# Three-jaw pneumatic parallel gripper

**Who and why**
- Small automation shops and technical colleges load round parts into presses and test rigs by robot. They order from our catalogue and make their own fingers.
- They need a gripper that centres each part and bolts on without special adapters.

**Performance**
- Payload 1.9 kg
- Travel 6 mm at each jaw
- Force at each jaw, 30 mm above the finger seat, at 0.5 MPa: 187 N closing, 204 N opening
- Repeat centring ±0.01 mm
- 60 cycles a minute

**Limits**
- At most 130 mm across and 120 mm high, without fingers and fittings
- At most 2.3 kg, since it comes off the robot's payload

**Must fit**
- Robot adapter: 52 mm centring boss, 1.5 mm high; three M6 screws on a 64 mm circle; two 4 mm pins opposite each other on that circle
- Fingers: two M5 screws 14 mm apart, with a 4 mm pin midway
- Air: G1/8 fittings (ISO 228, port to ISO 16030), both on one side
- Position switches from our range, which slide into grooves with a 5 mm mouth, 6.4 mm wide inside and 5 mm deep

**Surroundings**
- Filtered air, 0.1 to 0.6 MPa, from the customer's valve and throttles
- Dry indoor cells, -10 to 60 °C
- Customers change seals themselves with ordinary hand tools

**Business**
- 600 a year
- Works cost up to €300, for a catalogue price near €750
- We are a machine shop with lathes and three-axis mills. Tooling for the whole product may cost €5,000.

---

**What the grip has to do**

The payload weighs 1.9 × 9.81 = 18.6 N. Three fingers at 187 N with a friction of 0.1 hold 3 × 187 × 0.1 = 56 N, so about 37 N remains for accelerating the part. The harder case is the finger's leverage. At 0.6 MPa the opening force, the larger of the two, rises to 204 × 0.6 / 0.5 = 245 N, acting 30 mm above the jaw. The guides must take that without wearing loose, and the three jaws must move as one.

One cylinder behind each jaw is the first idea. If friction takes half, each needs about 375 N, which at 0.5 MPa is a 31 mm bore. But nothing links them, so they would not centre the part. I choose one piston on the gripper's axis, driving all three jaws through a common wedge.

**Bore and ramp**

The ramps stand at 36.9° to the axis, so a jaw moves 0.75 mm for each millimetre of piston. A 50 mm piston with a 14 mm rod pulls 905 N at 0.5 MPa. Without friction that is 905 / 3 / 0.75 = 402 N at each jaw. I expect ramp friction and the tipping of the jaw to leave about 187 N, and likewise 204 N of the 436 N on opening. Both are estimates for the test bench.

A 40 mm bore pulls only 551 N, which with the same losses leaves 114 N. A 45° ramp would save piston travel, but leaves about 140 N. Both fail.

The piston travels 8.5 mm between stops. That gives 6.4 mm at the jaw, less 0.25 mm of backlash in the wedge: 6.1 mm.

The cam has three arms, each ending in a slanted T-head that runs in a T-slot in the jaw's inner end. Moving forward it pushes the jaws out; moving back its ribs hook them in. No return spring is needed and both directions are powered. At 0.6 MPa the cam pulls 1,086 / 3 = 362 N per jaw, or 362 / sin 36.9° = 603 N square to the ramp. Fully closed, 8.75 mm of rib still bears on two strips 1.75 mm wide: about 20 N/mm². Sliding under that load at 60 cycles a minute calls for hard faces, so cam and jaws are 16MnCr5, case-hardened and ground. Three-axis mills can cut the slants if each piece is set on an angle plate.

**Keeping the jaws upright**

The finger's force acts 44 mm above the middle of the guides: 245 N × 44 mm = 10.8 N m. Jaws running directly in the aluminium head would save separate guides with their screws and pins, but that moment would press them on the head's coating, and wear there would mean a new head. I put two steel keys beside each jaw, entering grooves in its flanks by 3.2 mm. The jaw touches no aluminium: there is 1.5 mm of air beneath it and 0.15 mm at each side.

The keys are C45, ground, with a hardened running edge. When the jaws are closed, at least 23 mm of groove is still guided. Taking the reactions 16 mm apart, the finger alone presses on the pair of keys with about 675 N, upward at one end and downward at the other. Four M4 screws hold the pair, and the two nearer the upward load take most of it.

Play is 0.04 mm up and down and 0.06 mm sideways. Each key is pressed against the back of its groove, which is milled to ±0.015 mm, so at worst 0.03 mm remains with jaw and keys at their nominal widths. From 20 °C to -10 °C the aluminium closes on the steel by 39 mm × 12 × 10⁻⁶ × 30 = 0.014 mm, and the jaw still runs free if grinding errors on jaw and keys take less than 0.016 mm together.

**A stack of three housings**

A one-piece housing would start as a 115 mm bar 116 mm long, nearly 3.3 kg of aluminium, with 0.8 kg turned to chips just around the 76 mm cylinder. I split it into body, flange and head.

- **Body, 6063.** Switch grooves are undercut, and milling them in 600 bodies is slow. A profile brings the grooves and all three flats with it. Its die is the one forming tool that I spend money on; dies for casting the housings would break the tooling budget. The year's bodies need about 31 m of profile, plus saw cuts. The aluminium also lets the piston's magnet reach the switches.
- **Flange, 6061, turned.** It is the cylinder's front wall and carries the rod in three bronze bushes, 42 mm long together. Two would leave the wedge 31 mm above their middle, where even 0.01 mm of play lets it float by ±0.011 mm, more than the centring allows. The bushes are sized together once pressed in, and each rod is paired with a flange that leaves it 0.006 to 0.01 mm of play; at -10 °C about 0.005 mm of that is lost. The flange's 98 mm rim covers the key screws from below. A narrower step beneath leaves room for the front fitting, and takes up the length of the third bush at less weight than the rim would.
- **Head, 6061, turned and milled.** It is 115 mm across, holds the keys and jaws, and encloses the cam. A 2 mm stainless cover closes the middle.

Three M6 x 60 screws clamp the stack. Pressure on the 51.5 mm mouth gives at most 1.25 kN at 0.6 MPa, about 0.42 kN a screw, with 11 mm of thread engaged. Spigots centre the pieces, and one 4 mm dowel in radial slots sets their angle without fighting the spigots.

**Air in and seals past the holes**

A G1/8 port of full depth would break into the bore at the rear. I therefore end the bore at a 15.5 mm rear wall and put the rear port in that wall, with a 2 mm passage inward. Filling 16.7 cm³ in 0.11 s moves air through it at about 50 m/s, which is no obstacle at 60 cycles a minute.

The front port opens into the wider mouth. The piston goes in from that end, and its seal, 50.4 mm across, passes the port untouched. In service it stays in the plain bore.

The piston is 6061, 0.5 mm smaller than the bore, so the rod carries it and only the seal rubs. Its hollow front fits over the flange's seal boss, which shortens the stack. The seals, magnet ring, bushes, pins, circlip and ordinary screws are bought. There is no wiring of our own. The flange covers the front ends of the switch grooves, so the customer slides the switches in from the rear before bolting the gripper on; their leads leave by the grooves' mouths, and both hoses leave on one side.

**Putting it together**

The piston goes into the body, then the flange with its bushes and seals. The head follows with its keys already set, and three screws close the stack. The cam's rod is passed down through the bushes and held up while the jaws slide in along their keys. Letting it down engages all three T-slots. The piston bolt then goes in from the rear at 9 N m, with the jaws holding the cam from turning. Last come the cap, its circlip and the front cover.

For seals, the customer shuts off the air, vents both ports by hand, and only then removes the circlip and draws the cap with an M4 screw. With the three head screws out, head, flange and piston lift off together. Undoing the piston bolt frees the piston; with the front cover off, the rod then draws forward out of its seal.

**Check against the brief**

- Payload 1.9 kg: to be tested, since it rests on the grip force. At a friction of 0.1 the part would slip below about 0.17 MPa. That misses the lower end of the supply, 0.1 MPa, and could drop the part. The manual therefore calls for a pressure switch in the supply, set to 0.4 MPa, below which the robot must not lift. At that pressure the fingers hold 56 × 0.4 / 0.5 = 45 N. The manual also limits the robot to 5 m/s² with the full payload, which then needs 1.9 × (9.81 + 5) = 28 N. Both rules narrow the customer's use, so customers have to be asked whether they can work with them; until they agree, the miss stays open.
- Travel 6 mm: met at nominal sizes, 6.1 mm after backlash. The margin is thin: the lengths that set the stops may cost the piston no more than 0.16 mm together. No tolerances hold them to that yet; these have to be set, or the piston's travel lengthened, before release.
- Forces 187 and 204 N: to be tested, since half the drive is lost to friction.
- Centring ±0.01 mm: to be tested at 20 °C, missed in the heat. With the jaws open the wedge sits 38 mm above the middle of the 42 mm guide, so 0.01 mm of play lets it float by 0.01 × 38 / 42 = ±0.009 mm, a thin margin. At 60 °C the bronze and the aluminium around it open the play by about 0.006 mm more, which gives 0.016 × 38 / 42 = ±0.014 mm. A guide that expands with the steel rod has still to be worked out, and the model doesn't have it.
- 60 cycles a minute: to be tested with the valve, throttles and check valves.
- Size: met, 115 mm across and 119 mm high, where 130 and 120 mm are allowed.
- Mass 2.3 kg: to be weighed. The model comes to an estimated 2.21 kg, and the check valves come on top: 90 g is left for the two.
- Adapter, finger, port and switch interfaces: met in size; switching to be tested. A 52 mm recess 2 mm deep takes the 1.5 mm boss, and three M6 threads, a 4 mm hole and a slot opposite it lie on the 64 mm circle. Each jaw has two M5 threads 14 mm apart with a 4 mm hole midway. The G1/8 ports have 7.4 mm of full thread, and the switch grooves are 5 mm at the mouth, 6.4 mm inside and 5 mm deep.
- Air from 0.1 to 0.6 MPa: missed below 0.4 MPa, where the robot must not lift; starting at 0.1 MPa to be tested.
- -10 to 60 °C: the jaws run free in the cold if they and their keys are ground that closely. The tightest rod keeps only 0.006 - 0.005 = 0.001 mm of play at -10 °C, so its running there has to be tested, as have the seals. In the heat the centring is missed.
- Seal change with hand tools: met, with hex keys, a cross-head screwdriver, circlip pliers, an M4 screw and a torque wrench for the piston bolt, plus grease and threadlocker.
- 600 a year and the tooling limit: helped by bar stock and a single profile die, but not shown. The die and the fixtures have still to be priced against the €5,000.
- Works cost €300: not costed. Machining times, bought parts and the hardening, grinding and anodising that we buy in have to be added up first. The profile, the split housing and the bought pins and bushes serve it.

One weak spot I can't accept: the grip is lost with the air, as there is no spring or lock, and a falling part can hurt someone. Each port therefore takes a pilot-operated check valve with a hand vent, so that no air is trapped when seals are changed. The two valves are bought and come in the box; the customer screws them into the ports and pilots each from the other's hose, and the manual forbids running without them. Each may weigh 45 g and be 19 mm wide at most, as the rear port's axis lies 9.5 mm from the robot's adapter. Holding time and opening at 0.1 MPa have to be tested, and the valves add to the works cost. Being fittings, they are not in the model that follows. The gripper can't be released until they have passed their tests, customers have agreed to the limits on pressure and acceleration, and the centring in the heat, the jaws' travel and the rim behind the circlip are settled.

I accept two other weak spots. The jaw slots have no wipers, so this is no gripper for coolant and chips. The stops have no cushions and rely on the customer's throttles. The rim behind the circlip I leave open: it is 2 mm, where the standard has 3.8 mm. It carries 1.09 kN, about 4 N/mm² in plain shear, but that leaves out bending and the piston's blows on the cap. Both must be worked out, and a pressure and endurance test passed, before the rim is settled.

design.py (build123d, millimetres) builds the pieces and their assembly, and ends with product, the parts list, where each made piece names the folder of its shop programs. Its other words: bodies: what moves as one, the first standing still; joins: how the copies of a body hold; joints: a tree, each at 0 in the pose drawn; flexible: thin and springy; stops: copies that meet at the end of a range; loops: pins that close a linkage; order: each copy with the way it comes from, and how far; show: about six seconds of the product at work; stands: false if it is held, hung or bolted down; mounted: what a wall, door or bench holds; along: threaded on before the wire is fixed; yearly: how many are made in a year; spec: the ratings, loads, sizes and flows of such a product; aside: pushed off its place meanwhile; drives: what moves each axis; tools: tool points with their payload; tolerances: datums, sizes and fits that matter, by piece.

FILE: design.py
"""Three-jaw pneumatic wedge gripper, 50 mm bore, drawn with its jaws open."""
import math

from build123d import *


# Motion
JAWS = 3
JAW_STROKE = 6
PISTON_STROKE = 8
PISTON_TRAVEL = 8.5  # from stop to stop: the stroke and the backlash of the wedge
WEDGE = math.degrees(math.atan2(JAW_STROKE, PISTON_STROKE))  # slope of the ramps to the axis
PORT_SIDE = 240  # the ports and the front jaw look this way
BETWEEN = 180 / JAWS  # screws stand midway between the jaws
RATED_MPA, TOP_MPA = 0.5, 0.6
GRIP_POINT = 30  # rated finger length

# Fits and edges
EDGE = 0.3
LEAD = 0.5
SEAL_LEAD, SEAL_SLOPE = 1.5, 20  # length and angle of the bevels that seals pass
SPIGOT_PLAY = 0.1  # on the diameter, before anodising
KEY_PLAY = 0.04  # running fit of the jaws, up and down
KEY_SIDE_PLAY, KEY_BACK_TOL = 0.06, 0.015  # their play between two keys; the back of each groove sets it, and is held so close either way
KEY_ROOM = 0.1  # above a key, which bears on the floor and the back of its groove
WEDGE_PLAY = 0.1  # on each face of a T-head
CORD, GLAND_DEPTH, GLAND_W = 1.5, 1.2, 2  # static O-rings and their grooves
DRILL_POINT = 140
TAP_DRILL = {3: 2.5, 4: 3.3, 5: 4.2, 6: 5, 8: 6.8}
PITCH = {3: 0.5, 4: 0.7, 5: 0.8, 6: 1, 8: 1.25}
CLEARANCE = {3: 3.4, 4: 4.5, 6: 6.6, 8: 8.5}
SCREW_HEAD = {4: (7, 3), 6: (10, 5)}  # ISO 4762: diameter and key
DOWEL_D, DOWEL_L, DOWEL_R, DOWEL_ANGLE = 4, 40, 32, 120  # clocks body, flange and head
PIN_PRESS = 0.03  # the hole of a pressed pin is so much narrower
DOWEL_SLIP, DOWEL_SLOT, DOWEL_DEPTH = 4.04, 5, 5  # radial slots in body and head leave the centring to the spigots
REAM_STOCK, REAM_RUN = 0.2, 0.6  # a pilot hole is so much narrower and deeper

# Body
BORE = 50
BODY_D, BODY_H, BODY_FLATS, PORT_FLAT = 76, 52, 68, 34.5
SWITCH_MOUTH, SWITCH_LIP, SWITCH_ROUND = 5, 0.8, 0.4
SWITCH_W, SWITCH_DEPTH, SWITCH_R = 6.4, 5, 0.5  # inside of the switch grooves
PORT_Z = (9.5, 41.5)
PORT_D, PORT_PITCH, PORT_DRILL, PORT_MOUTH = 9.728, 0.907, 8.8, 10.2  # G1/8, ISO 228
PORT_THREAD, TAP_LEAD = 7.4, 2  # full thread that ISO 16030 asks, and the pitches that the tap's tip goes beyond it
PORT_DEPTH = 10.6  # the tap needs this depth in the rear port, and runs right through the wall in the front one
PASSAGE_D, PASSAGE_Z = 2, 12  # from the rear port's flat floor; it is raised above the cap's O-ring
MOUTH_D, MOUTH_H = 51.5, 16  # seat of the flange, so wide and deep that the piston seal passes the front port untouched
REAR_H, REAR_D = 15.5, 38  # the bore ends at a thick rear wall, which holds the rear port
RECESS_D, RECESS_H = 52.06, 2  # centring recess, in the middle of 52 H9 once anodised
SEAT_D = 40  # seat of the cap
CLIP_GROOVE_D, CLIP_GROOVE_W, CLIP_T, CLIP_RIM = 42.5, 1.85, 1.75, 2  # DIN 472, 40 x 1.75; its rim is 2, not 3.8, and bears 1.1 kN
MOUNT_PCD, MOUNT_M, MOUNT_DEPTH = 64, 6, 12  # threads for the robot's adapter
LOCATE_D, LOCATE_DEPTH, LOCATE_SLOT, LOCATE_ANGLE = 4.02, 4, 5, 140  # 4 H9 hole and slot, left bare of the coat
TIE_PCD, TIE_CBORE = 61, 11  # the head screws
TIE_M, TIE_L, TIE_SEAT, TIE_THREAD = 6, 60, 15, 12

# Flange
FLANGE_D, FLANGE_H, STEP_D, STEP_H = 98, 32.5, 77, 19
PLUG_H, PLUG_GLAND = 6, 2  # spigot in the body, and its O-ring's distance from the step
BOSS_D, BOSS_H = 26, 7  # holds the rod seal
RING_H = 4.5  # spigot in the head; it carries the rod's guide up to the wedge
BUSHES, BUSH_D, BUSH_L, BUSH_EDGE = 3, 20, 14, 0.4  # sintered bronze, end to end in one H7 seat
ROD_D, ROD_PLAY = 14, 0.03  # the rod is ground so much under size; its chrome leaves 0.01 of play
ROD_HOLE = 14.3  # beside the seal the rod runs clear of the aluminium
ROD_SEAL_D, ROD_SEAL_H, ROD_GLAND_W, ROD_GLAND_Z = 19, 3, 3.5, 2.5

# Head
HEAD_D, HEAD_H = 115, 31.5
SLOT_W, SLOT_DEPTH = 18.8, 20
KEY_T, KEY_SPAN, KEY_DOWN, KEY_END = 7, 39, 14.7, 54  # KEY_DOWN: from the face to a key's underside
KEY_L = 32
KEY_CUTTER = 30  # its arc ends the key grooves
KEY_M, KEY_SCREW_L, KEY_CBORE, KEY_SEAT = 4, 16, 8, 7
KEY_SCREW_X, KEY_SCREW_Y = (29, 41), 14.5
STOP_D, STOP_L, STOP_Y = 3, 20, 15.5  # a pin stops each key's inner end
ROOM_D, ROOM_H, THROAT_D = 44, 13, 28  # room for the cam
BAY_W, BAY_DEPTH = 11, 25.5  # its arms sink into these bays in the floors of the slots
COVER_D, COVER_T, COVER_FLAT, COVER_GAP, COVER_CORNER = 45, 2, 18, 0.25, 3
COVER_PCD, COVER_M, COVER_SINK = 38, 3, 6.2
COVER_SCREW_L, COVER_THREAD = 6, 5

# Jaw
JAW_W, JAW_H, JAW_PROUD, JAW_END, PAD_L, JAW_CHAMFER = 18.5, 21.5, 3, 52, 25, 0.7
JAW_WEB = 12  # between its two grooves
FINGER_M, FINGER_PITCH, FINGER_PIN = 5, 14, 4
FINGER_DEPTH, FINGER_PIN_DEPTH = 10, 5
JAW_L, NOSE_H, NOSE_LAND = 40, 15, 0.8  # the nose reaches under the cover
LIP_T, TEE_T, TEE_W, NECK_W = 2.5, 3, 8.2, 4.2  # slanted T-slot

# Cam
CAM_D, ARM_H, CAM_GAP, HUB_D, COLLAR_H, ARM_ROOT = 50, 13, 1, 20, 2, 5.5
ARM_SIDE_PLAY, LIP_ROOM = 0.25, 0.4
RELIEF_R, RELIEF_D = 1.5, 13.4  # round run-out for the grinding wheel at the rod's root

# Piston, bolt and cap
PISTON_H, PISTON_PLAY = 20, 0.5  # the rod carries the piston, and only its seal touches the bore
NEST_D, NEST_H, ROD_SEAT, SEAT_PLAY = 28, 5.5, 3, 0.06
LOBE_D, LOBE_PITCH, PISTON_GLAND_D, PISTON_GLAND_W, PISTON_GLAND_Z = 3, 2.4, 44.8, 6.5, 2
MAGNET_OD, MAGNET_ID, MAGNET_H, MAGNET_Z, MAGNET_ROOM = 49, 38, 3, 10, 0.3
BOLT_M, BOLT_L, BOLT_THREAD, ROD_THREAD = 8, 16, 12.5, 14
BOLT_BORE, BOLT_SEAT, BOLT_HEAD_H, BOLT_PLAY, BOLT_GLAND_Z = 13, 7, 8, 0.1, 1.5
BOLT_KEY, BOLT_SOCKET, SOCKET_PILOT, CHIP_ROOM, BOLT_NECK = 6, 4, 6.1, 0.8, 6.4
CAP_RIM, CAP_PLAY, CAP_GLAND_Z, CAP_BOSS_D, CAP_POCKET_D, CAP_POCKET_H = 4.3, 0.1, 1.5, 30, 18, 1.5
PULL_M, PULL_THREAD = 4, 5  # a screw in this blind thread draws the cap out
CAP_EDGE, CAP_FLOAT = 0.2, 0.15  # the float lets the circlip spring home

# Heights above the rear face
HEAD_Z = BODY_H + FLANGE_H
FACE_Z = HEAD_Z + HEAD_H
KEY_Z = FACE_Z - KEY_DOWN
JAW_Z = FACE_Z + JAW_PROUD - JAW_H
ARM_Z = FACE_Z - COVER_T - CAM_GAP - ARM_H
BOSS_Z = BODY_H - PLUG_H - BOSS_H
PISTON_Z = BOSS_Z + NEST_H - PISTON_H
ROD_Z = BOSS_Z - ROD_SEAT
CLIP_Z = RECESS_H + CLIP_RIM
CAP_Z = CLIP_Z + CLIP_T
CAP_H = PISTON_Z - PISTON_TRAVEL - CAP_Z
SEAT_H = CAP_Z + CAP_RIM + CAP_FLOAT
DOWEL_Z = BODY_H + (FLANGE_H - DOWEL_L) / 2
BUSH_Z = HEAD_Z + RING_H - BUSHES * BUSH_L

# Sizes that follow from these
SLOPE = JAW_STROKE / PISTON_STROKE
SEAL_BEVEL = SEAL_LEAD * math.tan(math.radians(SEAL_SLOPE))
MOUTH_CONE = (MOUTH_D - BORE) / 2 / math.tan(math.radians(SEAL_SLOPE))
PORT_TAP = PORT_THREAD + TAP_LEAD * PORT_PITCH
STOP_X = KEY_END - KEY_L - STOP_D / 2
KEY_W = (KEY_SPAN - JAW_WEB - KEY_SIDE_PLAY) / 2
JAW_GROOVE_Z = KEY_Z - KEY_PLAY / 2 - JAW_Z
JAW_FOOT = -JAW_L + (NOSE_H - NOSE_LAND) * SLOPE  # where the slanted face meets the jaw's underside
CAM_FOOT = JAW_END + JAW_FOOT - (ARM_Z - JAW_Z) * SLOPE  # and that plane the underside of the arms
ARM_W, WEB_W = TEE_W - 2 * ARM_SIDE_PLAY, NECK_W - 2 * ARM_SIDE_PLAY
ROD_L = ARM_Z - ROD_Z
UP = (Align.CENTER, Align.CENTER, Align.MIN)


def polar(radius, angle):
    return radius * math.cos(math.radians(angle)), radius * math.sin(math.radians(angle))


def between_jaws(pcd):
    return [polar(pcd / 2, BETWEEN + k * 360 / JAWS) for k in range(JAWS)]


def wedge_plane(foot):
    """The jaw's slanted face through (foot, 0, 0): x runs down the slope, z into the jaw."""
    cos, sin = polar(1, WEDGE)
    return Plane(origin=(foot, 0, 0), x_dir=(sin, 0, -cos), z_dir=(cos, 0, sin))


def point_length(d):
    return d / 2 / math.tan(math.radians(DRILL_POINT / 2))


def drilled_depth(m, thread):
    """Full-diameter depth of the tap drill for a blind thread."""
    return thread + 2 * PITCH[m]


def half_section(outline):
    """A sketch to revolve about z, from (diameter, z) corners."""
    with BuildSketch(Plane.XZ, mode=Mode.PRIVATE) as section:
        with BuildLine():
            Polyline([(d / 2, z) for d, z in outline], close=True)
        make_face()
    return section.sketch


def groove(floor, rim, z, width):
    """The half section of a groove between two diameters, from z upward."""
    return half_section([(floor, z), (rim, z), (rim, z + width), (floor, z + width)])


def gland(bore, z):
    """The groove of an O-ring that seals in that bore."""
    return groove(bore - 2 * GLAND_DEPTH, bore, z, GLAND_W)


def turned(outline):
    with BuildPart(mode=Mode.PRIVATE) as solid:
        revolve(half_section(outline), Axis.Z)
    return solid.part


def tapped_hole(m, thread):
    """A blind thread below z = 0, with its chamfer and the tap drill's end."""
    core, depth = TAP_DRILL[m], drilled_depth(m, thread)
    return turned([(0, 0), (m + 2 * EDGE, 0), (m, -EDGE), (m, -thread), (core, -thread), (core, -depth), (0, -depth - point_length(core))])


def pin_hole(d, depth):
    """A blind reamed hole below z = 0, with its chamfer and the pilot drill's end."""
    pilot, end = round(d - REAM_STOCK, 1), depth + REAM_RUN
    return turned([(0, 0), (d + 2 * EDGE, 0), (d, -EDGE), (d, -depth), (pilot, -depth), (pilot, -end), (0, -end - point_length(pilot))])


def body_section():
    """Outline of the extrusion: the port flat looks along +x, the switch grooves along y."""
    with BuildSketch(mode=Mode.PRIVATE) as section:
        Circle(BODY_D / 2)
        with Locations((PORT_FLAT, 0)):
            Rectangle(2 * BODY_D, BODY_FLATS, align=(Align.MAX, Align.CENTER), mode=Mode.INTERSECT)
        with PolarLocations(BODY_FLATS / 2, 2, 90):
            Rectangle(SWITCH_DEPTH, SWITCH_MOUTH, mode=Mode.SUBTRACT)
            with Locations((-(SWITCH_DEPTH + SWITCH_LIP) / 2, 0)):
                RectangleRounded(SWITCH_DEPTH - SWITCH_LIP, SWITCH_W, SWITCH_R, mode=Mode.SUBTRACT)
        fillet(section.vertices().filter_by(lambda v: abs(v.X) < SWITCH_MOUTH and abs(v.Y) > BODY_FLATS / 2 - SWITCH_ROUND), SWITCH_ROUND)
    return section.sketch


def make_body():
    port = turned([(0, 0), (PORT_MOUTH, 0), (PORT_D, (PORT_D - PORT_MOUTH) / 2), (PORT_D, -PORT_TAP), (PORT_DRILL, -PORT_TAP), (PORT_DRILL, -PORT_DEPTH), (0, -PORT_DEPTH)])
    tie_hole, mount_hole = tapped_hole(TIE_M, TIE_THREAD), tapped_hole(MOUNT_M, MOUNT_DEPTH)
    locating_hole = pin_hole(LOCATE_D, LOCATE_DEPTH)
    clip_top, seat_lead = CLIP_Z + CLIP_GROOVE_W, SEAT_D + 2 * SEAL_BEVEL
    with BuildPart() as body:
        extrude(body_section(), amount=BODY_H)
        bore = half_section([(0, REAR_H), (BORE, REAR_H), (BORE, BODY_H - MOUTH_H - MOUTH_CONE), (MOUTH_D, BODY_H - MOUTH_H),
                             (MOUTH_D, BODY_H - SEAL_LEAD), (MOUTH_D + 2 * SEAL_BEVEL, BODY_H), (0, BODY_H)])
        revolve(bore, Axis.Z, mode=Mode.SUBTRACT)
        # The cap's O-ring meets a bevel at the seat's mouth, and another as it leaves the circlip's groove
        seat = half_section([(0, 0), (RECESS_D + 2 * EDGE, 0), (RECESS_D, EDGE), (RECESS_D, RECESS_H), (seat_lead, RECESS_H), (SEAT_D, RECESS_H + SEAL_LEAD),
                             (SEAT_D, clip_top), (seat_lead, clip_top), (SEAT_D, clip_top + SEAL_LEAD), (SEAT_D, SEAT_H),
                             (REAR_D, SEAT_H), (REAR_D, REAR_H - EDGE), (REAR_D + 2 * EDGE, REAR_H), (0, REAR_H)])
        revolve(seat, Axis.Z, mode=Mode.SUBTRACT)
        revolve(groove(CLIP_GROOVE_D, REAR_D, CLIP_Z, CLIP_GROOVE_W), Axis.Z, mode=Mode.SUBTRACT)
        with Locations(Plane.YZ.offset(PORT_FLAT)):
            with Locations([(0, z) for z in PORT_Z]):
                add(port, mode=Mode.SUBTRACT)
        with BuildSketch(Plane.YZ):
            with Locations((0, PASSAGE_Z)):
                Circle(PASSAGE_D / 2)
            with Locations((0, PORT_Z[1])):  # the front port opens into the mouth
                Circle(PORT_D / 2)
        extrude(amount=PORT_FLAT, mode=Mode.SUBTRACT)
        with Locations((0, 0, BODY_H)):
            with Locations(between_jaws(TIE_PCD)):
                add(tie_hole, mode=Mode.SUBTRACT)
        with BuildSketch(Plane.XY.offset(BODY_H)):
            with PolarLocations(DOWEL_R, 1, DOWEL_ANGLE):
                SlotOverall(DOWEL_SLOT, DOWEL_SLIP)
        extrude(amount=-DOWEL_DEPTH, mode=Mode.SUBTRACT)
        chamfer(body.edges(Select.LAST).group_by(Axis.Z)[-1], EDGE)
        with Locations(between_jaws(MOUNT_PCD)):
            add(mount_hole, rotation=(180, 0, 0), mode=Mode.SUBTRACT)
        with Locations(polar(MOUNT_PCD / 2, LOCATE_ANGLE)):
            add(locating_hole, rotation=(180, 0, 0), mode=Mode.SUBTRACT)
        with BuildSketch():
            with PolarLocations(MOUNT_PCD / 2, 1, LOCATE_ANGLE + 180):
                SlotOverall(LOCATE_SLOT, LOCATE_D)
        extrude(amount=LOCATE_DEPTH, mode=Mode.SUBTRACT)
        chamfer(body.edges(Select.LAST).group_by(Axis.Z)[0], EDGE)
    return body.part


def make_flange():
    """The cylinder's front wall; z = 0 lies on the body."""
    plug, ring, dowel_hole = MOUTH_D - SPIGOT_PLAY, ROOM_D - SPIGOT_PLAY, DOWEL_D - PIN_PRESS
    end, floor, top = -PLUG_H - BOSS_H, BUSH_Z - BODY_H, FLANGE_H + RING_H
    with BuildPart() as flange:
        outside = half_section([(0, end), (BOSS_D - 2 * LEAD, end), (BOSS_D, end + LEAD), (BOSS_D, -PLUG_H),
                                (plug - 2 * LEAD, -PLUG_H), (plug, LEAD - PLUG_H), (plug, 0),
                                (STEP_D - 2 * EDGE, 0), (STEP_D, EDGE), (STEP_D, STEP_H),
                                (FLANGE_D - 2 * LEAD, STEP_H), (FLANGE_D, STEP_H + LEAD), (FLANGE_D, FLANGE_H - EDGE), (FLANGE_D - 2 * EDGE, FLANGE_H),
                                (ring, FLANGE_H), (ring, top - LEAD), (ring - 2 * LEAD, top), (0, top)])
        revolve(outside, Axis.Z)
        inside = half_section([(0, end), (ROD_HOLE + 2 * EDGE, end), (ROD_HOLE, end + EDGE), (ROD_HOLE, floor - EDGE), (ROD_HOLE + 2 * EDGE, floor),
                               (BUSH_D, floor), (BUSH_D, top - LEAD), (BUSH_D + 2 * LEAD, top), (0, top)])
        revolve(inside, Axis.Z, mode=Mode.SUBTRACT)
        revolve(gland(MOUTH_D, -PLUG_GLAND - GLAND_W), Axis.Z, mode=Mode.SUBTRACT)
        revolve(groove(ROD_SEAL_D, ROD_D, end + ROD_GLAND_Z, ROD_GLAND_W), Axis.Z, mode=Mode.SUBTRACT)
        with Locations((0, 0, FLANGE_H)):
            with Locations(between_jaws(TIE_PCD)):
                Hole(CLEARANCE[TIE_M] / 2)
            with Locations(polar(DOWEL_R, DOWEL_ANGLE)):
                CounterSinkHole(dowel_hole / 2, dowel_hole / 2 + EDGE, counter_sink_angle=90)
    return flange.part


def make_head():
    """Guides the jaws; z = 0 lies on the flange, and the first slot runs along +x."""
    recess, half, stop_hole = COVER_D + 2 * COVER_GAP, SLOT_W / 2, STOP_D - PIN_PRESS
    cover_hole = tapped_hole(COVER_M, COVER_THREAD)
    with BuildPart() as head:
        Cylinder(HEAD_D / 2, HEAD_H, align=UP)
        chamfer(head.edges().filter_by(GeomType.CIRCLE), LEAD)
        inside = half_section([(0, 0), (ROOM_D + 2 * LEAD, 0), (ROOM_D, LEAD), (ROOM_D, ROOM_H), (THROAT_D, ROOM_H),
                               (THROAT_D, HEAD_H - COVER_T), (recess, HEAD_H - COVER_T), (recess, HEAD_H), (0, HEAD_H)])
        revolve(inside, Axis.Z, mode=Mode.SUBTRACT)
        with BuildSketch([Plane.YZ.rotated((0, 0, k * 360 / JAWS)) for k in range(JAWS)]):  # jaw slots, their edges broken
            with BuildLine():
                Polyline((0, HEAD_H - SLOT_DEPTH), (half, HEAD_H - SLOT_DEPTH), (half, HEAD_H - EDGE), (half + EDGE, HEAD_H), (0, HEAD_H))
                mirror(about=Plane.YZ)
            make_face()
        extrude(amount=HEAD_D, mode=Mode.SUBTRACT)
        with BuildSketch(Plane.XY.offset(HEAD_H - KEY_DOWN)):  # key grooves
            with PolarLocations(KEY_END - KEY_L - KEY_CUTTER / 2, JAWS):
                RectangleRounded(HEAD_D, KEY_SPAN, KEY_CUTTER / 2, align=(Align.MIN, Align.CENTER))
        extrude(amount=KEY_T + KEY_ROOM, mode=Mode.SUBTRACT)
        with BuildSketch(Plane.XY.offset(HEAD_H - BAY_DEPTH)):  # bays for the cam's arms
            with PolarLocations(ROOM_D / 2, JAWS):
                Circle(BAY_W / 2)
                Rectangle(BAY_W, BAY_W, align=(Align.MAX, Align.CENTER))
        extrude(amount=BAY_DEPTH, mode=Mode.SUBTRACT)
        with Locations((0, 0, HEAD_H)):
            with Locations(between_jaws(TIE_PCD)):
                CounterBoreHole(CLEARANCE[TIE_M] / 2, TIE_CBORE / 2, TIE_SEAT)
                CounterSinkHole(TIE_CBORE / 2, TIE_CBORE / 2 + EDGE, depth=1, counter_sink_angle=90)
        with Locations((0, 0, HEAD_H - COVER_T)):
            with Locations(between_jaws(COVER_PCD)):
                add(cover_hole, mode=Mode.SUBTRACT)
        with PolarLocations(0, JAWS):
            with Locations([Location((x, side * KEY_SCREW_Y), (180, 0, 0)) for x in KEY_SCREW_X for side in (1, -1)]):
                CounterBoreHole(CLEARANCE[KEY_M] / 2, KEY_CBORE / 2, KEY_SEAT, depth=HEAD_H - KEY_DOWN + 1)
            with Locations([Location((STOP_X, side * STOP_Y), (180, 0, 0)) for side in (1, -1)]):
                CounterSinkHole(stop_hole / 2, stop_hole / 2 + EDGE, depth=HEAD_H - KEY_DOWN + 1, counter_sink_angle=90)
        with BuildSketch():
            with PolarLocations(DOWEL_R, 1, DOWEL_ANGLE):
                SlotOverall(DOWEL_SLOT, DOWEL_SLIP)
        extrude(amount=DOWEL_DEPTH, mode=Mode.SUBTRACT)
        chamfer(head.edges(Select.LAST).group_by(Axis.Z)[0], EDGE)
    return head.part


def make_jaw():
    """The origin is the middle of the outer end's lower edge; the nose points along -x."""
    finger_hole, dowel_hole = tapped_hole(FINGER_M, FINGER_DEPTH), pin_hole(FINGER_PIN, FINGER_PIN_DEPTH)
    slant = wedge_plane(JAW_FOOT)
    with BuildPart() as jaw:
        with BuildSketch() as plan:
            Rectangle(JAW_L, JAW_W, align=(Align.MAX, Align.CENTER))
            chamfer(plan.vertices(), JAW_CHAMFER)
        extrude(amount=NOSE_H)
        with BuildSketch(Plane.XY.offset(NOSE_H)) as pad:
            Rectangle(PAD_L, JAW_W, align=(Align.MAX, Align.CENTER))
            chamfer(pad.vertices(), JAW_CHAMFER)
        extrude(amount=JAW_H - NOSE_H)
        chamfer(jaw.edges().group_by(Axis.Z)[-1], JAW_CHAMFER)
        with Locations([(0, side * (JAW_WEB + JAW_W) / 2, JAW_GROOVE_Z) for side in (1, -1)]):
            Box(2 * JAW_L, JAW_W, KEY_T, align=UP, mode=Mode.SUBTRACT)
        split(bisect_by=slant, keep=Keep.TOP)
        with Locations(slant):
            Box(2 * JAW_L, NECK_W, LIP_T, align=UP, mode=Mode.SUBTRACT)
        with Locations(slant.offset(LIP_T)):
            Box(2 * JAW_L, TEE_W, TEE_T, align=UP, mode=Mode.SUBTRACT)
        with Locations((-PAD_L / 2, 0, JAW_H)):  # seat for the user's finger
            add(dowel_hole, mode=Mode.SUBTRACT)
            with GridLocations(FINGER_PITCH, 0, 2, 1):
                add(finger_hole, mode=Mode.SUBTRACT)
    return jaw.part


def make_key():
    """Centred in x and y, its underside on z = 0; it runs in the jaw with its -y edge."""
    with BuildPart() as key:
        with BuildSketch() as plan:
            Rectangle(KEY_L, KEY_W)
            chamfer(plan.vertices(), LEAD)
        extrude(amount=KEY_T - KEY_PLAY)
        chamfer(key.edges().filter_by(Plane.XY), LEAD)
        with Locations([(x, y, KEY_T - KEY_PLAY) for x, y in key_holes()]):
            CounterSinkHole(KEY_M / 2, KEY_M / 2 + EDGE, counter_sink_angle=90)
        with Locations([Location((x, y), (180, 0, 0)) for x, y in key_holes()]):
            CounterSinkHole(KEY_M / 2, KEY_M / 2 + EDGE, counter_sink_angle=90)
    return key.part


def key_holes():
    return [(x - (KEY_END - KEY_L / 2), KEY_SCREW_Y - (KEY_SPAN - KEY_W) / 2) for x in KEY_SCREW_X]


def make_cam():
    """Wedge and piston rod in one; z = 0 is the underside of the arms, the first of which points along +x."""
    bolt_hole = tapped_hole(BOLT_M, ROD_THREAD)
    slant, rod = wedge_plane(CAM_FOOT), ROD_D - ROD_PLAY
    with BuildPart() as cam:
        with BuildSketch() as star:
            Circle(HUB_D / 2)
            with PolarLocations(0, JAWS):
                Rectangle(CAM_D, ARM_W, align=(Align.MIN, Align.CENTER))
            fillet(star.vertices().sort_by_distance((0, 0, 0))[:2 * JAWS], ARM_ROOT)
            Circle(CAM_D / 2, mode=Mode.INTERSECT)
        extrude(amount=ARM_H)
        with PolarLocations(0, JAWS):
            with Locations(slant.offset(LIP_T + TEE_T - WEDGE_PLAY)):  # ramp that opens the jaw
                Box(CAM_D, CAM_D, CAM_D, align=UP, mode=Mode.SUBTRACT)
            with Locations(slant.offset(-LIP_ROOM)):  # grooves that leave the ribs which close it
                with GridLocations(0, WEB_W + JAW_W / 2, 1, 2):
                    Box(CAM_D, JAW_W / 2, LIP_ROOM + LIP_T + WEDGE_PLAY, align=UP, mode=Mode.SUBTRACT)
        shank = half_section([(0, -ROD_L), (rod - 2 * SEAL_BEVEL, -ROD_L), (rod, SEAL_LEAD - ROD_L), (rod, -COLLAR_H - RELIEF_R), (RELIEF_D + 2 * RELIEF_R, -COLLAR_H),
                              (HUB_D - 2 * EDGE, -COLLAR_H), (HUB_D, EDGE - COLLAR_H), (HUB_D, 0), (0, 0)])
        revolve(shank, Axis.Z)
        with Locations((0, 0, -COLLAR_H - RELIEF_R)):
            Torus(RELIEF_D / 2 + RELIEF_R, RELIEF_R, mode=Mode.SUBTRACT)
        with Locations((0, 0, -ROD_L)):
            add(bolt_hole, rotation=(180, 0, 0), mode=Mode.SUBTRACT)
    return cam.part


def make_piston():
    """z = 0 is the rear face."""
    floor, seat, hole = PISTON_H - NEST_H, ROD_D + SEAT_PLAY, CLEARANCE[BOLT_M]
    with BuildPart() as piston:
        Cylinder((BORE - PISTON_PLAY) / 2, PISTON_H, align=UP)
        chamfer(piston.edges().filter_by(GeomType.CIRCLE), LEAD)
        inside = half_section([(0, 0), (BOLT_BORE + 2 * SEAL_BEVEL, 0), (BOLT_BORE, SEAL_LEAD), (BOLT_BORE, BOLT_SEAT), (hole, BOLT_SEAT),
                               (hole, floor - ROD_SEAT), (seat, floor - ROD_SEAT), (seat, floor - EDGE), (seat + 2 * EDGE, floor),
                               (NEST_D, floor), (NEST_D, PISTON_H - LEAD), (NEST_D + 2 * LEAD, PISTON_H), (0, PISTON_H)])
        revolve(inside, Axis.Z, mode=Mode.SUBTRACT)
        revolve(groove(PISTON_GLAND_D, BORE, PISTON_GLAND_Z, PISTON_GLAND_W), Axis.Z, mode=Mode.SUBTRACT)
        revolve(groove(MAGNET_ID, BORE, MAGNET_Z, MAGNET_H + MAGNET_ROOM), Axis.Z, mode=Mode.SUBTRACT)
    return piston.part


def make_piston_bolt():
    """z = 0 is the face that bears on the piston; the shank points to -z."""
    d, tip, floor = BOLT_BORE - BOLT_PLAY, (BOLT_M - BOLT_NECK) / 2, BOLT_HEAD_H - BOLT_SOCKET - CHIP_ROOM
    with BuildPart() as bolt:
        outside = half_section([(0, -BOLT_L), (BOLT_NECK, -BOLT_L), (BOLT_M, tip - BOLT_L), (BOLT_M, 0),
                                (d - 2 * EDGE, 0), (d, EDGE), (d, BOLT_HEAD_H - LEAD), (d - 2 * LEAD, BOLT_HEAD_H), (0, BOLT_HEAD_H)])
        revolve(outside, Axis.Z)
        revolve(groove(BOLT_NECK, BOLT_BORE, BOLT_THREAD - BOLT_L, 2 * PITCH[BOLT_M]), Axis.Z, mode=Mode.SUBTRACT)
        revolve(gland(BOLT_BORE, BOLT_GLAND_Z), Axis.Z, mode=Mode.SUBTRACT)
        pilot = half_section([(0, BOLT_HEAD_H), (SOCKET_PILOT, BOLT_HEAD_H), (SOCKET_PILOT, floor), (0, floor - point_length(SOCKET_PILOT))])
        revolve(pilot, Axis.Z, mode=Mode.SUBTRACT)
        with BuildSketch(Plane.XY.offset(BOLT_HEAD_H)):
            RegularPolygon(BOLT_KEY / 2, 6, major_radius=False)
        extrude(amount=-BOLT_SOCKET, mode=Mode.SUBTRACT)
    return bolt.part


def make_cap():
    """z = 0 lies on the circlip; the piston stops on the boss."""
    pull_hole = tapped_hole(PULL_M, PULL_THREAD)
    with BuildPart() as cap:
        Cylinder((SEAT_D - CAP_PLAY) / 2, CAP_RIM, align=UP)
        chamfer(cap.edges().sort_by(Axis.Z)[-1], CAP_EDGE)
        Cylinder(CAP_BOSS_D / 2, CAP_H, align=UP)
        chamfer(cap.edges().sort_by(Axis.Z)[-1], LEAD)
        revolve(gland(SEAT_D, CAP_GLAND_Z), Axis.Z, mode=Mode.SUBTRACT)
        with Locations((0, 0, CAP_H)):  # room for the bolt's head
            Hole(CAP_POCKET_D / 2, CAP_POCKET_H)
        add(pull_hole, rotation=(180, 0, 0), mode=Mode.SUBTRACT)
    return cap.part


def make_cover():
    with BuildPart() as cover:
        with BuildSketch() as plan:
            Circle(COVER_D / 2)
            with PolarLocations(COVER_FLAT, JAWS):  # room for the pads of the jaws
                Rectangle(COVER_D, COVER_D, align=(Align.MIN, Align.CENTER), mode=Mode.SUBTRACT)
            fillet(plan.vertices(), COVER_CORNER)
        extrude(amount=COVER_T)
        with Locations([(x, y, COVER_T) for x, y in between_jaws(COVER_PCD)]):
            CounterSinkHole(CLEARANCE[COVER_M] / 2, COVER_SINK / 2, counter_sink_angle=90)
    return cover.part


# Bought parts
def make_cap_screw(m, length):
    """ISO 4762."""
    head_d, key = SCREW_HEAD[m]
    section = half_section([(0, -length), (0.8 * m, -length), (m, 0.1 * m - length), (m, 0), (head_d, 0), (head_d, 0.9 * m), (head_d - 0.2 * m, m), (0, m)])
    with BuildPart() as screw:
        revolve(section, Axis.Z)
        with BuildSketch(Plane.XY.offset(m)):
            RegularPolygon(key / 2, 6, major_radius=False)
        extrude(amount=-0.55 * m, mode=Mode.SUBTRACT)
    return screw.part


def make_cover_screw():
    """ISO 7046, countersunk with a cross recess; z = 0 is the top of the head."""
    head_d, cross, cross_w, cross_depth = 5.6, 3.2, 0.7, 1.8
    section = half_section([(0, -COVER_SCREW_L), (COVER_M - 2 * EDGE, -COVER_SCREW_L), (COVER_M, EDGE - COVER_SCREW_L), (COVER_M, (COVER_M - COVER_SINK) / 2),
                            (head_d, (head_d - COVER_SINK) / 2), (head_d, 0), (0, 0)])
    with BuildPart() as screw:
        revolve(section, Axis.Z)
        for plane in (Plane.XZ, Plane.YZ):
            with BuildSketch(plane):
                Polygon((cross / 2, 0), (-cross / 2, 0), (-cross_w / 2, -cross_depth), (cross_w / 2, -cross_depth), align=None)
            extrude(amount=cross_w / 2, both=True, mode=Mode.SUBTRACT)
    return screw.part


def make_dowel(d, length):
    """ISO 8734."""
    with BuildPart() as dowel:
        Cylinder(d / 2, length, align=UP)
        chamfer(dowel.edges().filter_by(GeomType.CIRCLE), EDGE)
    return dowel.part


def make_rod_bush():
    """Sold oversize; drawn as it is once pressed in."""
    with BuildPart() as bush:
        Cylinder(BUSH_D / 2, BUSH_L, align=UP)
        Hole(ROD_D / 2)
        chamfer(bush.edges().filter_by(GeomType.CIRCLE), BUSH_EDGE)
    return bush.part


def o_ring_size(bore):
    return bore - 2 * GLAND_DEPTH - 0.1


def make_o_ring(bore):
    with BuildPart() as ring:
        Torus((o_ring_size(bore) + CORD) / 2, CORD / 2)
    return ring.part


def make_piston_seal():
    with BuildPart() as seal:
        with BuildSketch(Plane.XZ):
            with Locations(((BORE + PISTON_GLAND_D) / 4, 0)):
                with GridLocations(0, LOBE_PITCH, 1, 2):
                    Circle(LOBE_D / 2)
        revolve(axis=Axis.Z)
    return seal.part


def make_rod_seal():
    """U-cup: the heel lies on z = 0, the lips look down at the pressure and stand out before fitting."""
    lip, middle = 0.4, (ROD_D + ROD_SEAL_D) / 2
    section = half_section([(ROD_D + lip, 0), (ROD_SEAL_D - lip, 0), (ROD_SEAL_D + lip, lip - ROD_SEAL_H), (ROD_SEAL_D - lip, -ROD_SEAL_H), (middle + 2 * lip, -ROD_SEAL_H),
                            (middle, -ROD_SEAL_H / 2), (middle - 2 * lip, -ROD_SEAL_H), (ROD_D + lip, -ROD_SEAL_H), (ROD_D - lip, lip - ROD_SEAL_H)])
    with BuildPart() as seal:
        revolve(section, Axis.Z)
    return seal.part


def make_magnet():
    """A band of magnetic rubber, split so that it opens over the piston."""
    with BuildPart() as magnet:
        with BuildSketch():
            Circle(MAGNET_OD / 2)
            Circle(MAGNET_ID / 2, mode=Mode.SUBTRACT)
            Rectangle(MAGNET_OD, LEAD, align=(Align.MIN, Align.CENTER), mode=Mode.SUBTRACT)
        extrude(amount=MAGNET_H)
    return magnet.part


def make_circlip():
    """DIN 472, sprung into its groove."""
    outer, lug, back, hole, gap = CLIP_GROOVE_D / 2, 5.8, 3.9, 2.5, 7
    reach, across = outer - lug + hole, gap / 2 + hole
    turn = math.asin(across / reach)
    with BuildPart() as ring:
        with BuildSketch() as flat:
            Circle(outer + back)
            with Locations((0, -0.2 * back)):
                Circle(outer - 0.8 * back, mode=Mode.SUBTRACT)
            with Locations(Rot(0, 0, math.degrees(turn))):
                with Locations((-gap / 4, -outer)):
                    Rectangle(2 * hole + gap / 2, 2 * lug)
            mirror(about=Plane.YZ)
            Circle(outer, mode=Mode.INTERSECT)
            Rectangle(gap, 2 * outer, align=(Align.CENTER, Align.MAX), mode=Mode.SUBTRACT)
            fillet(flat.vertices(), 0.2 * back)
            with Locations([(side * across, -reach * math.cos(turn)) for side in (-1, 1)]):
                Circle(hole / 2, mode=Mode.SUBTRACT)
        extrude(amount=CLIP_T)
    return ring.part


JAW_ANGLES = [k * 360 / JAWS for k in range(JAWS)]
CLOCK = Rot(0, 0, PORT_SIDE)

if __name__ == "__main__":
    jaw, key, key_stop, rod_bush = make_jaw(), make_key(), make_dowel(STOP_D, STOP_L), make_rod_bush()
    key_screw, head_screw, cover_screw = make_cap_screw(KEY_M, KEY_SCREW_L), make_cap_screw(TIE_M, TIE_L), make_cover_screw()
    key_places = [Pos(KEY_END - KEY_L / 2, side * (KEY_SPAN - KEY_W) / 2, KEY_Z + (KEY_T - KEY_PLAY) * (side < 0)) * Rot(90 - 90 * side, 0, 0) for side in (1, -1)]
    bolt_place = Pos(0, 0, PISTON_Z + BOLT_SEAT) * Rot(180, 0, 0)
    assembly = Compound(children=[
        CLOCK * make_body(),  # Body-1
        CLOCK * Pos(0, 0, BODY_H) * make_flange(),  # Flange-1
        CLOCK * Pos(0, 0, HEAD_Z) * make_head(),  # Head-1
        *[Rot(0, 0, a) * Pos(JAW_END, 0, JAW_Z) * jaw for a in JAW_ANGLES],  # Jaw
        *[Rot(0, 0, a) * place * key for a in JAW_ANGLES for place in key_places],  # Key
        Pos(0, 0, FACE_Z - COVER_T) * make_cover(),  # Cover-1
        Pos(0, 0, ARM_Z) * make_cam(),  # Cam-1
        Pos(0, 0, PISTON_Z) * make_piston(),  # Piston-1
        bolt_place * make_piston_bolt(),  # Piston bolt-1
        Pos(0, 0, CAP_Z) * make_cap(),  # Cap-1
        Pos(0, 0, CLIP_Z) * make_circlip(),  # Circlip-1
        Pos(0, 0, PISTON_Z + MAGNET_Z) * make_magnet(),  # Magnet ring-1
        Pos(0, 0, PISTON_Z + PISTON_GLAND_Z + PISTON_GLAND_W / 2) * make_piston_seal(),  # Piston seal-1
        Pos(0, 0, BOSS_Z + ROD_GLAND_Z + ROD_GLAND_W) * make_rod_seal(),  # Rod seal-1
        Pos(0, 0, CAP_Z + CAP_GLAND_Z + GLAND_W / 2) * make_o_ring(SEAT_D),  # Cap O-ring-1
        Pos(0, 0, BODY_H - PLUG_GLAND - GLAND_W / 2) * make_o_ring(MOUTH_D),  # Flange O-ring-1
        bolt_place * Pos(0, 0, BOLT_GLAND_Z + GLAND_W / 2) * make_o_ring(BOLT_BORE),  # Bolt O-ring-1
        CLOCK * Pos(*polar(DOWEL_R, DOWEL_ANGLE), DOWEL_Z) * make_dowel(DOWEL_D, DOWEL_L),  # Dowel-1
        *[Pos(0, 0, BUSH_Z + k * BUSH_L) * rod_bush for k in range(BUSHES)],  # Rod bush
        *[Rot(0, 0, a) * Pos(STOP_X, side * STOP_Y, HEAD_Z) * key_stop for a in JAW_ANGLES for side in (1, -1)],  # Key stop
        *[Pos(x, y, FACE_Z - TIE_SEAT) * head_screw for x, y in between_jaws(TIE_PCD)],  # Head screw
        *[Rot(0, 0, a) * Pos(x, side * KEY_SCREW_Y, HEAD_Z + KEY_SEAT) * Rot(180, 0, 0) * key_screw for a in JAW_ANGLES for side in (1, -1) for x in KEY_SCREW_X],  # Key screw
        *[Pos(x, y, FACE_Z) * cover_screw for x, y in between_jaws(COVER_PCD)],  # Cover screw
    ])


def radial(angle, radius=1, z=0):
    return [*polar(radius, angle), z]


def copies(name, count):
    return [f"{name}-{k + 1}" for k in range(count)]


def thread(male, m, start, end):
    return {"male": male, "d": m, "pitch": PITCH[m], "from": start, "to": end}


PISTON_AREA = math.pi / 4 * BORE ** 2
OPEN_N, CLOSE_N = 204, 187  # rated at each jaw, at the grip point
DOWN_SLOPE = [radial(a, *polar(1, WEDGE - 90)) for a in JAW_ANGLES]
TEE_Z = JAW_Z + NOSE_H - TEE_T  # a point of the T-head that stays in the jaw through the stroke
TEE_R = CAM_FOOT + (LIP_T + TEE_T / 2) / math.cos(math.radians(WEDGE)) - (TEE_Z - ARM_Z) * SLOPE
ABOVE, BELOW = [0, 0, 1], [0, 0, -1]
KEY_BACKS = [list((Rot(0, 0, a) * Pos(KEY_END - KEY_L / 2, side * KEY_SPAN / 2, HEAD_H - KEY_DOWN + KEY_T / 2)).position) for a in JAW_ANGLES for side in (1, -1)]

# Supply: filtered air, 0.1 to 0.6 MPa, from an outside 5/2 valve. The rear port opens the jaws, the front port closes them.
# Two pilot-operated check valves, which come in the box, screw into the ports.
# The gripper has no electrics; its magnet works the user's 24 V switches in the two grooves of the body.
product = {
    "name": "Three-jaw pneumatic parallel gripper, 50 mm bore",
    "yearly": 600,
    "pieces": {
        "Body": {"folder": "body", "material": "aluminium 6063-T6", "finish": "#dcdde0 anodised aluminium"},
        "Flange": {"folder": "flange", "material": "aluminium 6061-T6", "finish": "#171616 anodised aluminium"},
        "Head": {"folder": "head", "material": "aluminium 6061-T6", "finish": "#666364 anodised aluminium"},
        "Jaw": {"folder": "jaw", "material": "case-hardening steel 16MnCr5", "finish": "#cfd0cb ground steel"},
        "Key": {"folder": "key", "material": "steel C45", "finish": "#cfd0cb ground steel"},
        "Cover": {"folder": "cover", "material": "stainless steel 304", "finish": "#cdcdcf stainless steel"},
        "Cam": {"folder": "cam", "material": "case-hardening steel 16MnCr5", "finish": "ground steel",
                "threads": [thread(False, BOLT_M, [0, 0, -ROD_L], [0, 0, ROD_THREAD - ROD_L])]},
        "Piston": {"folder": "piston", "material": "aluminium 6061-T6", "finish": "grey anodised aluminium"},
        "Piston bolt": {"folder": "piston_bolt", "material": "stainless steel 303", "finish": "stainless steel",
                        "threads": [thread(True, BOLT_M, [0, 0, -BOLT_L], [0, 0, BOLT_THREAD - BOLT_L])]},
        "Cap": {"folder": "cap", "material": "aluminium 6061-T6", "finish": "grey anodised aluminium"},
        "Circlip": {"bought": f"bore circlip DIN 472 {SEAT_D} x {CLIP_T}, groove {CLIP_GROOVE_D} x {CLIP_GROOVE_W}, nickel plated", "material": "spring steel", "finish": "nickel", "grams": 5, "flexible": True},
        "Magnet ring": {"bought": f"split magnet ring {MAGNET_OD} x {MAGNET_ID} x {MAGNET_H}, ferrite in NBR", "material": "rubber NBR", "finish": "brown rubber", "grams": 7.8},
        "Piston seal": {"bought": f"two-lobed pneumatic piston seal for a {BORE} bore, NBR, 10 bar", "material": "rubber NBR", "finish": "black rubber", "grams": 2.4},
        "Rod seal": {"bought": f"pneumatic rod seal {ROD_D} x {ROD_SEAL_D} x {ROD_SEAL_H}, NBR U-cup, 10 bar", "material": "rubber NBR", "finish": "black rubber", "grams": 0.4},
        "Cap O-ring": {"bought": f"ORING {o_ring_size(SEAT_D):g}x{CORD}", "material": "rubber NBR"},
        "Flange O-ring": {"bought": f"ORING {o_ring_size(MOUTH_D):g}x{CORD}", "material": "rubber NBR"},
        "Bolt O-ring": {"bought": f"ORING {o_ring_size(BOLT_BORE):g}x{CORD}", "material": "rubber NBR"},
        "Dowel": {"bought": f"hardened dowel pin {DOWEL_D} m6 x {DOWEL_L}, steel, ISO 8734", "material": "hardened steel, 60 HRC", "finish": "ground steel", "grams": 3.9},
        "Key stop": {"bought": f"hardened dowel pin {STOP_D} m6 x {STOP_L}, steel, ISO 8734", "material": "hardened steel, 60 HRC", "finish": "ground steel", "grams": 1.1},
        "Rod bush": {"bought": f"sintered bronze bush {ROD_D} x {BUSH_D} x {BUSH_L}", "material": "sintered bronze SINT-A50, oil-soaked", "finish": "bronze, brass-coloured", "grams": 14.8},
        "Head screw": {"bought": f"ISO4762 M{TIE_M}x{TIE_L}"},
        "Key screw": {"bought": f"ISO4762 M{KEY_M}x{KEY_SCREW_L}"},
        "Cover screw": {"bought": f"countersunk screw ISO 7046 M{COVER_M} x {COVER_SCREW_L}, cross recess PH1, stainless A2", "material": "stainless steel 304", "finish": "#cdcdcf stainless steel",
                        "grams": 0.4, "threads": [thread(True, COVER_M, [0, 0, -COVER_SCREW_L], [0, 0, (COVER_M - COVER_SINK) / 2])]},
    },
    "bodies": {
        "housing": ["Body-1"],
        "piston": ["Piston-1", "Cam-1", "Piston bolt-1", "Bolt O-ring-1", "Piston seal-1", "Magnet ring-1"],
        **{f"jaw {k + 1}": [f"Jaw-{k + 1}"] for k in range(JAWS)},
    },
    "joins": [*[[copy, "Flange-1", "press"] for copy in ["Dowel-1", *copies("Rod bush", BUSHES)]],
              *[[copy, "Head-1", "press"] for copy in copies("Key stop", 2 * JAWS)],
              ["Circlip-1", "Body-1", "snap"]],  # the circlip is closed with pliers and let go in its groove
    "joints": [
        {"name": "piston", "type": "slide", "on": "housing", "moves": "piston", "at": [0, 0, BOSS_Z], "axis": ABOVE, "range": [-PISTON_TRAVEL, 0]},
        *[{"name": f"jaw {k + 1}", "type": "slide", "on": "housing", "moves": f"jaw {k + 1}", "at": radial(a, JAW_END - PAD_L / 2, KEY_Z + KEY_T / 2), "axis": radial(a),
           "range": [-PISTON_TRAVEL * SLOPE, 0]} for k, a in enumerate(JAW_ANGLES)],
    ],
    # Each loop is a T-head in its T-slot. Their backlash, 0.25 at the jaw, is counted in the jaws' ranges
    "loops": [{"between": [f"jaw {k + 1}", "piston"], "type": "slot", "at": radial(a, TEE_R, TEE_Z), "axis": radial(a + 90), "along": DOWN_SLOPE[k]} for k, a in enumerate(JAW_ANGLES)],
    "stops": [{"joint": "piston", "at": 0, "between": ["Piston-1", "Flange-1"]}, {"joint": "piston", "at": -PISTON_TRAVEL, "between": ["Piston-1", "Cap-1"]}],
    # These forces open the jaws; the rod takes 8% off them when the jaws close
    "drives": [{"joint": "piston", "by": ["Body-1", "Piston-1"], "rated": round(RATED_MPA * PISTON_AREA), "peak": round(TOP_MPA * PISTON_AREA), "speed": 80}],
    "tools": [{"on": "Head-1", "at": [0, 0, JAW_Z + JAW_H + GRIP_POINT], "payload_kg": 1.9}],
    # Guides, wedge and seals go in greased. All screws and the piston bolt (9 N m) are set with medium threadlocker.
    "order": [
        {"put": ["Body-1"]},
        {"group": "piston", "steps": [
            {"put": ["Piston-1"]},
            {"put": ["Magnet ring-1"], "from": ABOVE, "travel": 15},
            {"put": ["Piston seal-1"], "from": BELOW, "travel": 15}]},
        {"put": ["@piston"], "from": ABOVE, "travel": 35},
        {"group": "front wall", "steps": [
            {"put": ["Flange-1"]},
            *[{"put": [copy], "from": ABOVE, "travel": 45} for copy in [*copies("Rod bush", BUSHES), "Dowel-1"]],
            {"put": ["Rod seal-1"], "from": BELOW, "travel": 10},
            {"put": ["Flange O-ring-1"], "from": BELOW, "travel": 20}]},
        {"put": ["@front wall"], "from": ABOVE, "travel": 25},
        # The stops are pressed flush. Each pair of keys is pushed against them, spread against the backs of its grooves, and screwed down.
        {"group": "head", "steps": [
            {"put": ["Head-1"]},
            {"put": copies("Key stop", 2 * JAWS), "from": BELOW, "travel": 25},
            *[step for k, a in enumerate(JAW_ANGLES) for step in (
                {"put": copies("Key", 2 * JAWS)[2 * k:2 * k + 2], "from": radial(a), "travel": 40},
                {"put": copies("Key screw", 4 * JAWS)[4 * k:4 * k + 4], "from": BELOW, "travel": 30})]]},
        {"put": ["@head"], "from": ABOVE, "travel": 15},
        {"put": copies("Head screw", JAWS), "from": ABOVE, "travel": 80},
        # One hand holds the cam up in its bushes. The other slides each jaw along its keys until it is 8.8 short of its place, give or take 0.4;
        # the cam, let down, drops into the three T-slots and draws the jaws in.
        {"put": ["Cam-1"], "from": ABOVE, "travel": 85},
        *[{"put": [f"Jaw-{k + 1}"], "from": radial(a), "travel": 50, "aside": {"Cam-1": [0, 0, ARM_H]}} for k, a in enumerate(JAW_ANGLES)],
        {"group": "bolt", "steps": [{"put": ["Piston bolt-1"]}, {"put": ["Bolt O-ring-1"], "from": ABOVE, "travel": 25}]},
        {"put": ["@bolt"], "from": BELOW, "travel": 50},
        {"group": "cap", "steps": [{"put": ["Cap-1"]}, {"put": ["Cap O-ring-1"], "from": ABOVE, "travel": 10}]},
        {"put": ["@cap"], "from": BELOW, "travel": 15},
        {"put": ["Circlip-1"], "from": BELOW, "travel": 10},
        {"put": ["Cover-1"], "from": ABOVE, "travel": 10},
        {"put": copies("Cover screw", JAWS), "from": ABOVE, "travel": 12},
    ],
    "show": [{"move": {"piston": to}, "seconds": seconds} for to, seconds in ((-PISTON_TRAVEL, 1.2), (-PISTON_TRAVEL, 0.8), (0, 1.2), (0, 0.6), (-PISTON_TRAVEL, 0.6), (-PISTON_TRAVEL, 0.8), (0, 0.6))],
    "tolerances": {"Head": {"general": "ISO 2768-mK", "features": [{"at": back, "place": KEY_BACK_TOL} for back in KEY_BACKS]}},
    "stands": False,
    "mounted": ["Body-1"],  # bolted to the wrist of a robot
    "spec": {
        "size": [HEAD_D, HEAD_D, JAW_Z + JAW_H],
        "grams": 2210,
        "mates": [["Body-1", "G1/8"], ["Body-1", f"PCD {MOUNT_PCD}"], ["Jaw-1", f"M{FINGER_M}"]],
        "work": [{"drive": "piston", "by": "fluid", "out": f"jaw {k + 1}", "travel": JAW_STROKE, "newtons": OPEN_N, "rated": round(RATED_MPA * PISTON_AREA)} for k in range(JAWS)],
        "loads": [{"in": "Body-1", "bar": 10 * TOP_MPA},
                  *[{"on": f"Jaw-{k + 1}", "newtons": round(CLOSE_N * TOP_MPA / RATED_MPA), "way": radial(a), "at": radial(a, JAW_END - PAD_L / 2, JAW_Z + JAW_H + GRIP_POINT)} for k, a in enumerate(JAW_ANGLES)]],
        "flows": [{"of": "air", "bar": 10 * TOP_MPA, "in": radial(PORT_SIDE, PORT_FLAT - 2, port), "out": radial(PORT_SIDE + 180, BORE / 2 - 3, room), "bore": PASSAGE_D}
                  for port, room in zip(PORT_Z, (PISTON_Z - 4, (PISTON_Z + PISTON_H + BODY_H - PLUG_H) / 2))],
    },
}
